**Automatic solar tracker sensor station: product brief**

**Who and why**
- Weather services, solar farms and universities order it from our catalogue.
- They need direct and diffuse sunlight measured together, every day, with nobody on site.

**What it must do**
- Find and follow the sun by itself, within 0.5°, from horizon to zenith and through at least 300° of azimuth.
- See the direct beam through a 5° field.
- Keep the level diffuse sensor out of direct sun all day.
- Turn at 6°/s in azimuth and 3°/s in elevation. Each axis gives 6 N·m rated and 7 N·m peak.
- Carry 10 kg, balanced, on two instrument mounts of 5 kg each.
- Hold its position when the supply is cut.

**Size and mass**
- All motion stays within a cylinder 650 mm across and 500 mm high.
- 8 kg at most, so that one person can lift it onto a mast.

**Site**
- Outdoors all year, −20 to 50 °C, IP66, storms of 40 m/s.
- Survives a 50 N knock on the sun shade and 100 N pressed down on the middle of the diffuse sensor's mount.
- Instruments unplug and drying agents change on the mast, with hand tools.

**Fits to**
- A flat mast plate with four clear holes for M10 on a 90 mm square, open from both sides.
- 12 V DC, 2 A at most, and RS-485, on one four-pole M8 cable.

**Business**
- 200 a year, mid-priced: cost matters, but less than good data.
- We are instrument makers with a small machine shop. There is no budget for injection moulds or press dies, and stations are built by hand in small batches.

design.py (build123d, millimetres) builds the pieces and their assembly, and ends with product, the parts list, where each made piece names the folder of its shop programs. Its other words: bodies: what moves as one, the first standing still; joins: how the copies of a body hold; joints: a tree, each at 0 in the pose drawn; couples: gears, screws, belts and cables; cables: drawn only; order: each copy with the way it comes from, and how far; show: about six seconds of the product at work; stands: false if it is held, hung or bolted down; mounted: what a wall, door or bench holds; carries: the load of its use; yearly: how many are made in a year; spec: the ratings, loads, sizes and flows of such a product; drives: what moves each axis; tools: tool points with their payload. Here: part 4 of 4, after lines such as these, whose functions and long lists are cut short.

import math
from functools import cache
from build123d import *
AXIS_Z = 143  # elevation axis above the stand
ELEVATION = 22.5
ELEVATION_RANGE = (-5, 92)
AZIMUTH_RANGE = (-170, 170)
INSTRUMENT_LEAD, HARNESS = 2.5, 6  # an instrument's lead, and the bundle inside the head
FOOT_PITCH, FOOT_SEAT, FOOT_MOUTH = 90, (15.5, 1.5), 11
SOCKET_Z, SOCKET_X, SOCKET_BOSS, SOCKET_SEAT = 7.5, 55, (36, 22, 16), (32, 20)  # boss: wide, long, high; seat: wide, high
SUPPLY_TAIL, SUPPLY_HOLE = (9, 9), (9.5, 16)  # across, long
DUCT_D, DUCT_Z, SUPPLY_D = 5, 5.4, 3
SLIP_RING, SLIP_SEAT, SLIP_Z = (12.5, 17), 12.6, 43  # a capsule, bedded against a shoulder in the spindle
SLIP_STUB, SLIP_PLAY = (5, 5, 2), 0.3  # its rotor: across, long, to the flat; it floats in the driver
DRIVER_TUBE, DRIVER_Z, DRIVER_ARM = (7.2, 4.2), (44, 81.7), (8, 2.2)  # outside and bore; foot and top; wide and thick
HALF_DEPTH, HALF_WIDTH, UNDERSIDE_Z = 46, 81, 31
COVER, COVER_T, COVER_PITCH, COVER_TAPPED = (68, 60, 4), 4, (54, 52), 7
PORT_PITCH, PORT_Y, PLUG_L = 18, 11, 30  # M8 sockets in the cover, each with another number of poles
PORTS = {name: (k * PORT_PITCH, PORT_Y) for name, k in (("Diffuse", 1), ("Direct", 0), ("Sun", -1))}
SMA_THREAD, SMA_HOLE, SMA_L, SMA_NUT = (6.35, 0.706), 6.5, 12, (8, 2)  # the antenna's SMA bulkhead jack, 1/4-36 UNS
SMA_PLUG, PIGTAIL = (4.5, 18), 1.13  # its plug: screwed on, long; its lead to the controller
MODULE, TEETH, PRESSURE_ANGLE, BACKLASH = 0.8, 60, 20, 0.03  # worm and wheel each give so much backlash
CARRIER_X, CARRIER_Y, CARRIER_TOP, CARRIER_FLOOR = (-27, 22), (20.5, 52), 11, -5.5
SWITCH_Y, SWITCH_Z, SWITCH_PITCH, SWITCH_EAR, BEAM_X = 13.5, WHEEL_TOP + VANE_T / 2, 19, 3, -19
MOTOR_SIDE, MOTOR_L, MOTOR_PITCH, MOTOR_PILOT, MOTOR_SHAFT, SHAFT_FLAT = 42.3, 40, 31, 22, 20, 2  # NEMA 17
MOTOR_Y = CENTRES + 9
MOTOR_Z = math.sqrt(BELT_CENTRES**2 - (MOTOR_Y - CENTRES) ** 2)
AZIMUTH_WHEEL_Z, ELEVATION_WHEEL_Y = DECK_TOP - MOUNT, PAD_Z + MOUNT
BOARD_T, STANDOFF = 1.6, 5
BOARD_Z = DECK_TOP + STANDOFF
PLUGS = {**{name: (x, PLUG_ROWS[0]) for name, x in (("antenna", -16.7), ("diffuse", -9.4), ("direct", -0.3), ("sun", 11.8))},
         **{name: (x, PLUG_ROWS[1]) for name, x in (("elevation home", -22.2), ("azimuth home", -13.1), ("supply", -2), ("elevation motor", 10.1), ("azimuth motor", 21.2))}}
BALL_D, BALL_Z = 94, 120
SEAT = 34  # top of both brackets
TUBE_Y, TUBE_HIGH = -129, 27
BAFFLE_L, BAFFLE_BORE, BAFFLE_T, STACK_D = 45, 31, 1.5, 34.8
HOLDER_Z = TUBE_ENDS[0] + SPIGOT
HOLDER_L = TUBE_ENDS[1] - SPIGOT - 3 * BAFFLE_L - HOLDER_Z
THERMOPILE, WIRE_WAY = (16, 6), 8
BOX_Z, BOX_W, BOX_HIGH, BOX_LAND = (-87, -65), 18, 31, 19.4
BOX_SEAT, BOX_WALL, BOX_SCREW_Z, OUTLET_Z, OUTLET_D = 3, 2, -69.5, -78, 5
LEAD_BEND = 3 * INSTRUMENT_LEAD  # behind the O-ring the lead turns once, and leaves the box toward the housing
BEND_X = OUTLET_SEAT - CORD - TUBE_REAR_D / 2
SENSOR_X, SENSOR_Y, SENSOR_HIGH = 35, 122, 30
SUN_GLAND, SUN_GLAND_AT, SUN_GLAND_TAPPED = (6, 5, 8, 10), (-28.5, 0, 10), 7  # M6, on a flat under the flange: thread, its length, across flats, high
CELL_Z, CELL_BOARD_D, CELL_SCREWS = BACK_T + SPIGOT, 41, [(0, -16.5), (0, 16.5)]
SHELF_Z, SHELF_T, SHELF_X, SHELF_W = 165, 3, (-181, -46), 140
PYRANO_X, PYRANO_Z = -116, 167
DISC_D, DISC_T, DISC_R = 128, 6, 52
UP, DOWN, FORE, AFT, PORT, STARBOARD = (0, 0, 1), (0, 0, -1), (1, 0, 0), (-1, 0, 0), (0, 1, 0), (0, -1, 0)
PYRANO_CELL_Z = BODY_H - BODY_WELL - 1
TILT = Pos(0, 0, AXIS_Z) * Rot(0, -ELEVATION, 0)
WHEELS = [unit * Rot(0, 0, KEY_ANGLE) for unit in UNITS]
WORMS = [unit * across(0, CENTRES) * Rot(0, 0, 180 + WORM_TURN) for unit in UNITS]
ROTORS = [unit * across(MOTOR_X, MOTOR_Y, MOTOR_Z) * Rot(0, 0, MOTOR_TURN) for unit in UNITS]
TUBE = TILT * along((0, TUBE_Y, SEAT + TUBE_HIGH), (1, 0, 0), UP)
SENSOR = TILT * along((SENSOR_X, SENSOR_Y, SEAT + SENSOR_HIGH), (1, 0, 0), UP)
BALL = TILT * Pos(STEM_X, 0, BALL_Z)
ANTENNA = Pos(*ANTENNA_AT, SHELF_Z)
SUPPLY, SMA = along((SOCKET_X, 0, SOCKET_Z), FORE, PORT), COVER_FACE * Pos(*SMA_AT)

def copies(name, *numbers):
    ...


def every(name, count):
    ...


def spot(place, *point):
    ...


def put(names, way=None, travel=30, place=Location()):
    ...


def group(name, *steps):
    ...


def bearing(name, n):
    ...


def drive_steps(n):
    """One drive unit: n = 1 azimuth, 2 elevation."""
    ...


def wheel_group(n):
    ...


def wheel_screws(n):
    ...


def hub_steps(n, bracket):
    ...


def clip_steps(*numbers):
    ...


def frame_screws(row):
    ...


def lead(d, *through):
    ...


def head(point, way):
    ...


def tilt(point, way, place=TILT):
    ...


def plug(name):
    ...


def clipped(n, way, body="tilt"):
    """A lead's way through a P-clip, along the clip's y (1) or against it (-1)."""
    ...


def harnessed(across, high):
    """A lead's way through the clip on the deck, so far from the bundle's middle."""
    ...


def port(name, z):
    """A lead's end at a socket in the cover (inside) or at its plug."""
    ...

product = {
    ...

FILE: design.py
    # Bearing rings are drawn at their nominal size on k5 journals. Dowels take retaining compound, and the spindle nut and every set screw thread locker.
    # Neck, foot and box screws pass a wall: they and the cord's ends go in with sealant, which is not drawn
    # Glue is neutral silicone.
    "joins": [
        *[[a, b, "press"] for a, b in [
            ("Base pin-1", "Base-1"), ("Stop pin-1", "Neck-1"), ("Stop pin-2", "Left shell-1"), ("Stop pin-3", "Left shell-1"), ("Stop pin-4", "Hub-1"), ("Shell dowel-1", "Left shell-1"), ("Shell dowel-2", "Left shell-1"),
            ("Neck seal-1", "Neck-1"), ("Shaft seal-1", "Left shell-1"), ("Shaft seal-2", "Right shell-1"), ("Diffuser seal-1", "Pyranometer cap-1"),
            *[pair for n in (1, 2) for pair in ((f"Azimuth inner ring-{n}", "Spindle-1"), (f"Azimuth outer ring-{n}", "Neck-1"), (f"Elevation inner ring-{n}", "Elevation shaft-1"),
                                                 (f"Rod-{n}", "Rod plate-1"), (f"Rod pin-{n}", "Rod plate-1"))],
            *[pair for n in (1, 2, 3, 4) for pair in ((f"Worm inner ring-{n}", f"Worm-{(n + 1) // 2}"), (f"Bracket dowel-{n}", f"Hub-{(n + 1) // 2}"))]]],
        ["Stem-1", "Ball flange-1", "glue"],  # thread locker, for the ball shakes in the wind
        *[[a, b, "glue"] for a, b in [
            ("Thermopile-1", "Detector holder-1"), ("Thermopile-2", "Pyranometer body-1"), ("Quartz window-1", "Hood-1"), ("Sensor window-1", "Sensor barrel-1"), ("Vent nipple-1", "Terminal box-1"),
            ("Level vial-1", "Level cup-1"), ("Diffuser-1", "Pyranometer cap-1"), ("Slip ring-1", "Spindle-1")]],
    ],
    "joints": [
        {"name": "azimuth", "type": "hinge", "on": "base", "moves": "head", "at": [0, 0, UNDERSIDE_Z], "axis": list(UP), "range": list(AZIMUTH_RANGE)},
        {"name": "elevation", "type": "hinge", "on": "head", "moves": "tilt", "at": [0, 0, AXIS_Z], "axis": list(STARBOARD), "range": [a - ELEVATION for a in ELEVATION_RANGE]},
        *[{"name": f"{axis} {what}", "type": "hinge", "on": "head", "moves": f"{axis} {what}", "at": spot(places[n], 0, 0, 0), "axis": list(AFT)}
          for n, axis in enumerate(("azimuth", "elevation")) for what, places in (("worm", WORMS), ("rotor", ROTORS))],
    ],
    "couples": [couple for n, axis, way in ((1, "azimuth", -1), (2, "elevation", 1)) for couple in (
        {"follows": f"{axis} worm", "drive": axis, "ratio": way * TEETH, "between": [f"Worm-{n}", f"Worm wheel-{n}"]},
        {"follows": f"{axis} rotor", "drive": f"{axis} worm", "between": [f"Motor pulley-{n}", f"Worm pulley-{n}"], "belt": f"Belt-{n}"})],
    # Worm and wheel run in synthetic worm-gear grease (PAO, NLGI 2, -40 to 120 C). In microsteps at 1.4 A the motor gives 0.30 N m, and 0.25 at full speed; 135 to 1.
    # With old grease (friction 0.17) that is 8.2 N m running and 9.7 at rest, 37% over the ratings; a stall in fresh grease (0.10) gives 15. The worm locks itself and needs no brake.
    "drives": [{"joint": axis, "by": [f"Motor-{n}", f"Motor shaft-{n}"], "rated": 6, "peak": 7, "speed": speed, "brake": False} for n, axis, speed in ((1, "azimuth", 6), (2, "elevation", 3))],
    "tools": [{"on": "Tube bracket-1", "at": spot(TILT, 0, TUBE_Y, SEAT), "payload_kg": 5}, {"on": "Sensor bracket-1", "at": spot(TILT, SENSOR_X, SENSOR_Y, SEAT), "payload_kg": 5}],
    # Rails: 12 V, 2 A from the station's supply (1.55 A with both drives at work), by the socket and the slip ring to J1, self-resetting fuse F1 and reverse guard Q1; 3.3 V, 0.5 A from converter U1.
    # Slip ring, 2 A a circuit: two each for 12 V, its return and earth, and two for RS-485.
    # Earth: the station's conductor lies under the earth bolt; the socket's screen tag joins the base through the slip ring to J1, one of the controller's screws and so the head. D2 to D4 clamp surges to it.
    # Azimuth motor: driver A1 (1.5 A), set to 1.4 A a phase, J2. Elevation motor: driver A2, the same, J3. Both are off between moves. Home switches: 3.3 V, inputs of U2, J4 and J5.
    # Sun sensor: 3.3 V, four analogue inputs of U2, J6. Thermopiles: converter U6, J7 (direct) and J8 (diffuse). Each instrument plugs into the cover. Antenna: the cover's SMA jack, J9, receiver U5.
    # The clock's CR1220 snaps into its holder from above, behind the cover; it and the plugs on the controller are not drawn
    # There is no brake, fan or stop button: the station's supply switch cuts the drives, and the worms hold.
    "cables": [
        lead(SUPPLY_D, ("base", (SOCKET_X - SUPPLY_TAIL[1], 0, 6.5), AFT), ("base", (34, 0, DUCT_Z), AFT), ("base", (12, 0, DUCT_Z), AFT), ("base", (0, 0, 18), UP), ("base", (0, 0, SLIP_Z - SLIP_RING[1]), UP)),
        lead(SUPPLY_D, head((0, 0, SLIP_Z + SLIP_STUB[1]), UP), head((0, 0, 72), UP), head((0, -0.6, DRIVER_Z[1] - 1), (0, -0.2, 1)),
             head((0, -8, 100), UP), head((15, -8, 114), FORE), head((30.5, -5.5, 98), DOWN), head((31, -5.5, 84), (0.05, 0, -1)), head((35.5, -10, 63), DOWN), *harnessed(0, -1.25),
             head((34, 33, 62), (-0.2, 1, 0.8)), head((21, 51, 76), (-1, 0.6, 0.2)), head((8, 58, 75), (-1, 0.4, -0.3)), plug("supply")),
        lead(2.5, head((24, -MOTOR_Y + MOTOR_SIDE / 2, AZIMUTH_WHEEL_Z + MOTOR_Z), PORT), head((25, -6, 87), (0.2, 0, -1)), head((33, -7, 66), (0.3, 0, -1)), *harnessed(0, 1.75),
             head((36, 36, 63), (-0.1, 1, 0.7)), head((29, 55, 73), (-0.8, 0.8, 0)), plug("azimuth motor")),
        lead(2.5, head((24, ELEVATION_WHEEL_Y - MOTOR_Z, AXIS_Z - MOTOR_Y - MOTOR_SIDE / 2), DOWN), head((23, 30, 73), (-0.2, 1, 0)), head((15, 53, 72), (-0.5, 1, 0)), plug("elevation motor")),
        lead(1.6, head((-CARRIER_X[0], -SWITCH_Y, AZIMUTH_WHEEL_Z + SWITCH_Z), FORE), head((31, -SWITCH_Y, AZIMUTH_WHEEL_Z + SWITCH_Z), FORE), head((38, -13.5, 65), DOWN), *harnessed(2.1, 0.65),
             head((31, 32, 64), (-0.2, 1, 0.9)), head((14, 46, 72), (-1, 0.4, 0)), head((-5, 56, 72), (-1, 0.7, 0)), plug("azimuth home")),
        lead(1.6, head((-CARRIER_X[0], ELEVATION_WHEEL_Y - SWITCH_Z, AXIS_Z - SWITCH_Y), FORE), head((31, ELEVATION_WHEEL_Y - SWITCH_Z, AXIS_Z - SWITCH_Y), FORE), head((37, 46, 122), DOWN),
             head((35, 52, 103), (-0.2, 0.2, -1)), head((27, 57, 86), (-0.6, 0.3, -1)), head((8, 62, 80), AFT), head((-13, 62, 78), (-1, 0, -0.4)), plug("elevation home")),
        # The cover's leads have slack, so that it comes away far enough to pull their plugs.
        *[lead(2, port(name, -12), head((x - way * 1, 55, 74), (0, -1, 0.2)), head((x + way * 7, 46, 80), (way, 0, 0.5)), head((x + way * 14, 56, 84), PORT), head((PLUGS[name.lower()][0], 70, 73), (0, 0.2, -1)), plug(name.lower()))
          for name, x, way in (("Diffuse", -PORT_PITCH, 1), ("Direct", 0, 1), ("Sun", PORT_PITCH, -1))],
        # The tilting instruments' leads hang in loops beside the left hub, with slack up to the zenith.
        lead(INSTRUMENT_LEAD, tilt((0, 0, HOLDER_Z + HOLDER_L - THERMOPILE[1]), DOWN, TUBE), tilt((-9, 0, OUTLET_Z), AFT, TUBE), tilt((BEND_X, 0, OUTLET_Z), AFT, TUBE),
             tilt((BEND_X - LEAD_BEND, -LEAD_BEND, OUTLET_Z), STARBOARD, TUBE), tilt((BEND_X - LEAD_BEND, -BOX_W / 2, OUTLET_Z), STARBOARD, TUBE), tilt((-67, -109, 31), (1, 0, -0.2)),
             tilt((-46, -115, 28), (1, -0.5, -0.05)), tilt((10, -134, 29), FORE), *clipped(1, -1), tilt((52, -104, 26), (1, 1.3, -0.4)), tilt((62, -75, 9), (0, 1, -0.5)), *clipped(2, 1), *clipped(3, 1),
             tilt((62, 88, -8), (0, 1, -0.1)), *clipped(4, 1), tilt((22, 110, -11), (-1, 1, -0.2)), head((4, 160, 100), (0, 0.1, -1)), head((1, 145, 68), (0, -1, -0.1)), port("Direct", PLUG_L)),
        lead(INSTRUMENT_LEAD, tilt((-2, 0, CELL_Z), DOWN, SENSOR), tilt((-12.5, 0, 10.8), (-1, 0, -0.1), SENSOR), tilt(SUN_GLAND_AT, AFT, SENSOR), tilt((SUN_GLAND_AT[0] - SUN_GLAND[3], *SUN_GLAND_AT[1:]), AFT, SENSOR),
             tilt((52, 128, 13), (1, 1, -0.2)), tilt((60, 139, 20), (0, 0.6, 1)), *clipped(7, 1), tilt((20, 146, 21), (-1, 0.4, -1)), head((20, 166, 105), (0.1, 0.1, -1)), head((19, 147, 68), (0, -1, -0.1)), port("Sun", PLUG_L)),
        lead(INSTRUMENT_LEAD, head((PYRANO_X, 0, PYRANO_Z + DISC_T + PYRANO_CELL_Z), DOWN), head((PYRANO_X, 0, PYRANO_Z - 14), DOWN), head((-98, 8, 142), (1, 0.5, 0)), head((-62, 34, 157), (0.4, 1, 0.3)), *clipped(5, 1, "head"),
             head((-50, 100, 140), (0.3, 1, -1)), head((-24, 138, 92), (0.2, 0.1, -1)), port("Diffuse", PLUG_L)),
        # The antenna's lead is clipped under the shelf, and drips off a loop below its plug.
        lead(INSTRUMENT_LEAD, head(spot(ANTENNA, 0, 0, -6), DOWN), head((-121, 96, 142), (0.3, -1, 0)), head((-110, 75, 152), (0.7, -0.9, 0.6)), *clipped(6, -1, "head"), head((-70, 76, 142), (0.6, 0.6, -1)),
             head((-44, 116, 76), (0.2, 0.2, -1)), head((-32, 129, 38), (0.6, 1, 0)), head((-21, 141, 49), (0.2, 0, 1)), head((-18, 126, 58), STARBOARD), head(spot(SMA, 0, 0, SMA_L - COVER_T - SMA_PLUG[0] + SMA_PLUG[1]), STARBOARD)),
        lead(PIGTAIL, head(spot(SMA, 0, 0, -COVER_T - SMA_NUT[1] - 4), STARBOARD), head((-18, 68, 66), (0, -0.3, 1)), head((-17, 58, 78), (0, -1, 0.2)), head((-22, 52, 74), (-1, 0, -0.5)), head((-24, 62, 71), (0.3, 1, -0.4)),
             head((*PLUGS["antenna"], BOARD_Z + BOARD_T + 2), DOWN)),
    ],
    # Each lead that passes a bore is threaded on the bench with its contacts crimped on; the plug's housing is clicked on after it. The slip ring's lower leads are drawn out through the base and soldered to the socket.
    # Each mesh is set before the shells close: the eccentric is turned until the worm is just free at the wheel's tightest tooth, then both screws are tightened. Wear is taken up in the same way, on the elevation from outside.
    # For service, the instruments unplug outside, and the cover opens on the controller's plugs and cell; with its two screws out, the controller slides out through the hatch.
    # With the yoke, the right hub and the frame off, the shells part and leave the neck. Each drive then comes off by its pivot and its eccentric, with its belt and motor, and is serviced and tensioned on the bench.
    # Shafts, wheels and bearings stay in, and the keyed hubs go back where they were.
    "order": [
        put("Left shell-1"), put(copies("Stop pin", 2, 3), PORT, 15), put(every("Shell dowel", 2), STARBOARD, 10),
        put(bearing("Elevation", 1), PORT, 22), put("Shell circlip-1", PORT, 14),
        group("elevation shaft", put("Elevation shaft-1"), put("Key-2", FORE, 10, WHEELS[1]), wheel_group(2), put("@wheel 2", PORT, 55), *wheel_screws(2), put("Elevation spacer-1", PORT, 40)),
        put("@elevation shaft", STARBOARD, 110), put("Shaft circlip-1", PORT, 26),
        group("elevation drive", *drive_steps(2)), {"put": ["@elevation drive"], "path": [[0, 0, -5], [0, -80, 0]]},
        put(["Pivot seal-1", "Eccentric seal-1"], PORT, 5), put(["Elevation pivot-1", "Elevation eccentric-1"], PORT, 28), put("Mesh seal-1", PORT, 5), put("Elevation mesh screw-1", PORT, 28),
        group("azimuth unit", put("Neck-1"), put("Neck circlip-1", UP, 18), put(bearing("Azimuth", 2), UP, 16), put("Preload shims-1", DOWN, 26), put(bearing("Azimuth", 1), DOWN, 26), put("Neck seal-1", DOWN, 8), put("Stop pin-1", PORT, 12),
              put("Neck O-ring-1", UP, 18), put("Deck-1", UP, 10), put(every("Deck screw", 4), UP, 14), put([*every("Standoff", 2), *every("Board post", 2)], UP, 10),
              group("spindle", put("Spindle-1"), put(["Slip ring-1", "Slip ring rotor-1"], DOWN, 42)), put("@spindle", DOWN, 72), put("Azimuth spacer-1", UP, 35), put("Key-1", FORE, 10, WHEELS[0]), wheel_group(1), put("@wheel 1", UP, 25), put("Spindle nut-1", UP, 10), *wheel_screws(1),
              put("Driver pillar-1", UP, 10), put("Ring driver-1", UP, 40), put("Driver screw-1", UP, 12),
              group("azimuth drive", *drive_steps(1)), put("@azimuth drive", STARBOARD, 30), put("Azimuth pivot-1", DOWN, 18), {"put": ["Azimuth eccentric-1"], "path": [[0, 0, -8.5], [0, -20, 0]]}, put("Azimuth mesh screw-1", DOWN, 18),
              group("base", put("Base-1"), put("Base pin-1", UP, 12), put("Earth washer-1", UP, 5), put("Earth bolt-1", UP, 14)),
              put("Base O-ring-1", DOWN, 5), put("@base", DOWN, 20), put(every("Spindle screw", 4), DOWN, 18), put("Socket-1", FORE, 16), put(every("Socket screw", 2), FORE, 12),
              put("Harness clip-1", FORE, 25), put("Clip screw-8", UP, 10), {"put": ["Controller-1"], "path": [[0, 3.9, 0], [0, 0, 1.5], [0, 60, 0]]}, put(every("Board screw", 2), UP, 10)),
        put("@azimuth unit", STARBOARD, 85), put(copies("Neck screw", 2, 4), DOWN, 30),
        put("Sealing cord-1", STARBOARD, 5), put("Right shell-1", STARBOARD, 100), put(every("Shell screw", 5), STARBOARD, 95), put(copies("Neck screw", 1, 3), DOWN, 30),
        put(bearing("Elevation", 2), STARBOARD, 35), put("Shaft circlip-2", STARBOARD, 26), put("Shaft seal-1", PORT, 24), put("Shaft seal-2", STARBOARD, 24),
        group("frame", put("Shelf-1"), put("Antenna-1", UP, 10),
              *[step for n in (1, 2) for step in (
                  group(f"leg {n}", put(f"Upright-{n}"), put(f"Frame foot-{n}", UP, 10), put(frame_screws(0)[2 * n - 2:2 * n], UP, 10), put(f"Lower brace-{n}", (1, 0, 1), 10),
                        put(frame_screws(1)[2 * n - 2:2 * n], UP, 10), put(frame_screws(2)[2 * n - 2:2 * n], AFT, 10)), put(f"@leg {n}", DOWN, 10))],
              put(frame_screws(3), DOWN, 8), put(every("Upper brace", 2), (-1, 0, -1), 10), put(frame_screws(4), AFT, 10), put(frame_screws(5), DOWN, 10)),
        put("@frame", AFT, 90), put(every("Foot screw", 4), DOWN, 12),
        group("cover", put("Cover-1"), put("Antenna socket-1", STARBOARD, 16), put("Antenna nut-1", PORT, 10), put("Breather-1", PORT, 10), put([f"{name} socket-1" for name in PORTS], PORT, 16)),
        put("Cover O-ring-1", PORT, 5), put("@cover", PORT, 14), put(every("Cover screw", 4), PORT, 14),
        *hub_steps(1, "Sensor bracket-1"), *hub_steps(2, "Tube bracket-1"),
        group("shade", put("Rod plate-1"), put(every("Rod", 2), FORE, 10, TILT), put("Rod pin-1", DOWN, 20, TILT), put("Rod pin-2", UP, 20, TILT), put("Yoke-1", AFT, 10, TILT), put(every("Rod plate screw", 4), AFT, 12, TILT),
              group("ball", put("Ball-1"), put("Ball flange-1", DOWN, 18, TILT), put(every("Ball screw", 3), DOWN, 12, TILT), put("Stem-1", DOWN, 18, TILT)), put("@ball", UP, 80, TILT), put(every("Stem screw", 2), FORE, 12, TILT)),
        put("@shade", FORE, 90, TILT), put(copies("Hub screw", 1, 2, 3, 4), PORT, 16), put(copies("Hub screw", 5, 6, 7, 8), STARBOARD, 16),
        group("pyrheliometer", put("Tube-1"), put("Collar-1", DOWN, 55, TUBE), put("Collar-2", UP, 45, TUBE),
              group("detector", put("Detector holder-1"), put("Thermopile-1", UP, 10, TUBE)), put("@detector", DOWN, 32, TUBE),
              put("Lead O-ring-1", AFT, 5, TUBE), put("Terminal box-1", AFT, 10, TUBE), put("Box screw-1", AFT, 22, TUBE), put("Vent nipple-1", AFT, 6, TUBE),
              *[put(f"Baffle-{n}", UP, (4 - n) * BAFFLE_L + 12, TUBE) for n in (1, 2, 3)],
              group("hood", put("Hood-1"), put("Quartz window-1", UP, 18, TUBE), put("Spigot O-ring-2", DOWN, 10, TUBE)), put("@hood", UP, 12, TUBE),
              group("drying cap", put("Drying cap-1"), put("Drying capsule-1", UP, 18, TUBE), put("Spigot O-ring-1", UP, 10, TUBE)), put("@drying cap", DOWN, 12, TUBE),
              put(every("Collar set screw", 2), STARBOARD, 10, TUBE)),
        put("@pyrheliometer", UP, 15, TILT), put(every("Collar screw", 4), DOWN, 10, TILT),
        group("sun sensor", put("Sensor back-1"), put("Barrel O-ring-1", UP, 10, SENSOR), put("Sensor gland-1", AFT, 8, SENSOR), put("Quadrant board-1", UP, 10, SENSOR), put(every("Quadrant screw", 2), UP, 10, SENSOR), put("Sensor barrel-1", UP, 16, SENSOR), put("Sensor window-1", UP, 8, SENSOR),
              group("cradle", put("Sensor cradle-1"), put(every("Lock screw", 3), DOWN, 16, SENSOR)), put("@cradle", DOWN, 25, SENSOR), put(every("Trim screw", 3), DOWN, 22, SENSOR)),
        put("@sun sensor", UP, 15, TILT), put(every("Cradle screw", 2), DOWN, 12, TILT),
        group("pyranometer", put("Pyranometer base-1"), put("Gland-1", DOWN, 10), put(["Level cup-1", *every("Levelling screw", 3), *every("Fixing spring", 2)], UP, 16), put("Cup screw-1", UP, 18), put("Level vial-1", UP, 12),
              group("pyranometer body", put("Pyranometer body-1"), put("Thermopile-2", UP, 16), put("Body O-ring-1", DOWN, 5)), put("@pyranometer body", UP, 20), put(every("Body screw", 3), DOWN, 16),
              put("Drying cartridge-1", PORT, 30), put("Shield-1", UP, 20),
              group("pyranometer cap", put("Pyranometer cap-1"), put("Diffuser seal-1", UP, 6), put("Diffuser-1", UP, 6), put("Spigot O-ring-3", DOWN, 10)), put("@pyranometer cap", UP, 12)),
        put("@pyranometer", UP, 20), {"put": ["Fixing bolt-1"], "path": [[0, 0, 23], [-50, 0, 0]]}, {"put": ["Fixing bolt-2"], "path": [[0, 0, 23], [10, 0, 0], [0, -90, 0]]},
        put(every("Fixing washer", 2), DOWN, 12), put(every("Fixing nut", 2), DOWN, 12),
        put("Antenna plug-1", PORT, 10), put([f"{name} plug-1" for name in PORTS], PORT, 10), *clip_steps(*range(1, 8)),
    ],
    "show": [{"move": {"azimuth": 95, "elevation": -ELEVATION}, "seconds": 1.2}, {"move": {"azimuth": 0, "elevation": 75 - ELEVATION}, "seconds": 2},
             {"move": {"azimuth": -95, "elevation": -ELEVATION}, "seconds": 2}, {"move": {"azimuth": 0, "elevation": 0}, "seconds": 1.2}],
    "stands": False,
    "mounted": ["Base-1"],
    "carries": [{"on": [bracket], "newtons": 50} for bracket in ("Tube bracket-1", "Sensor bracket-1")],
    "spec": {"grams": 7000,
             "volts": 12, "watts": 19, "ip": 66, "mates": [["Base-1", f"holes {FOOT_PITCH}"]],
             "loads": [*[{"joint": axis, "newton_metres": 15} for axis in ("azimuth", "elevation")], {"on": "Shelf-1", "newtons": 100, "way": list(DOWN), "at": [PYRANO_X, 0, SHELF_Z]},
                       {"on": "Ball-1", "newtons": 50, "way": list(PORT), "at": spot(BALL, 0, -BALL_D / 2, 0)}]},
}
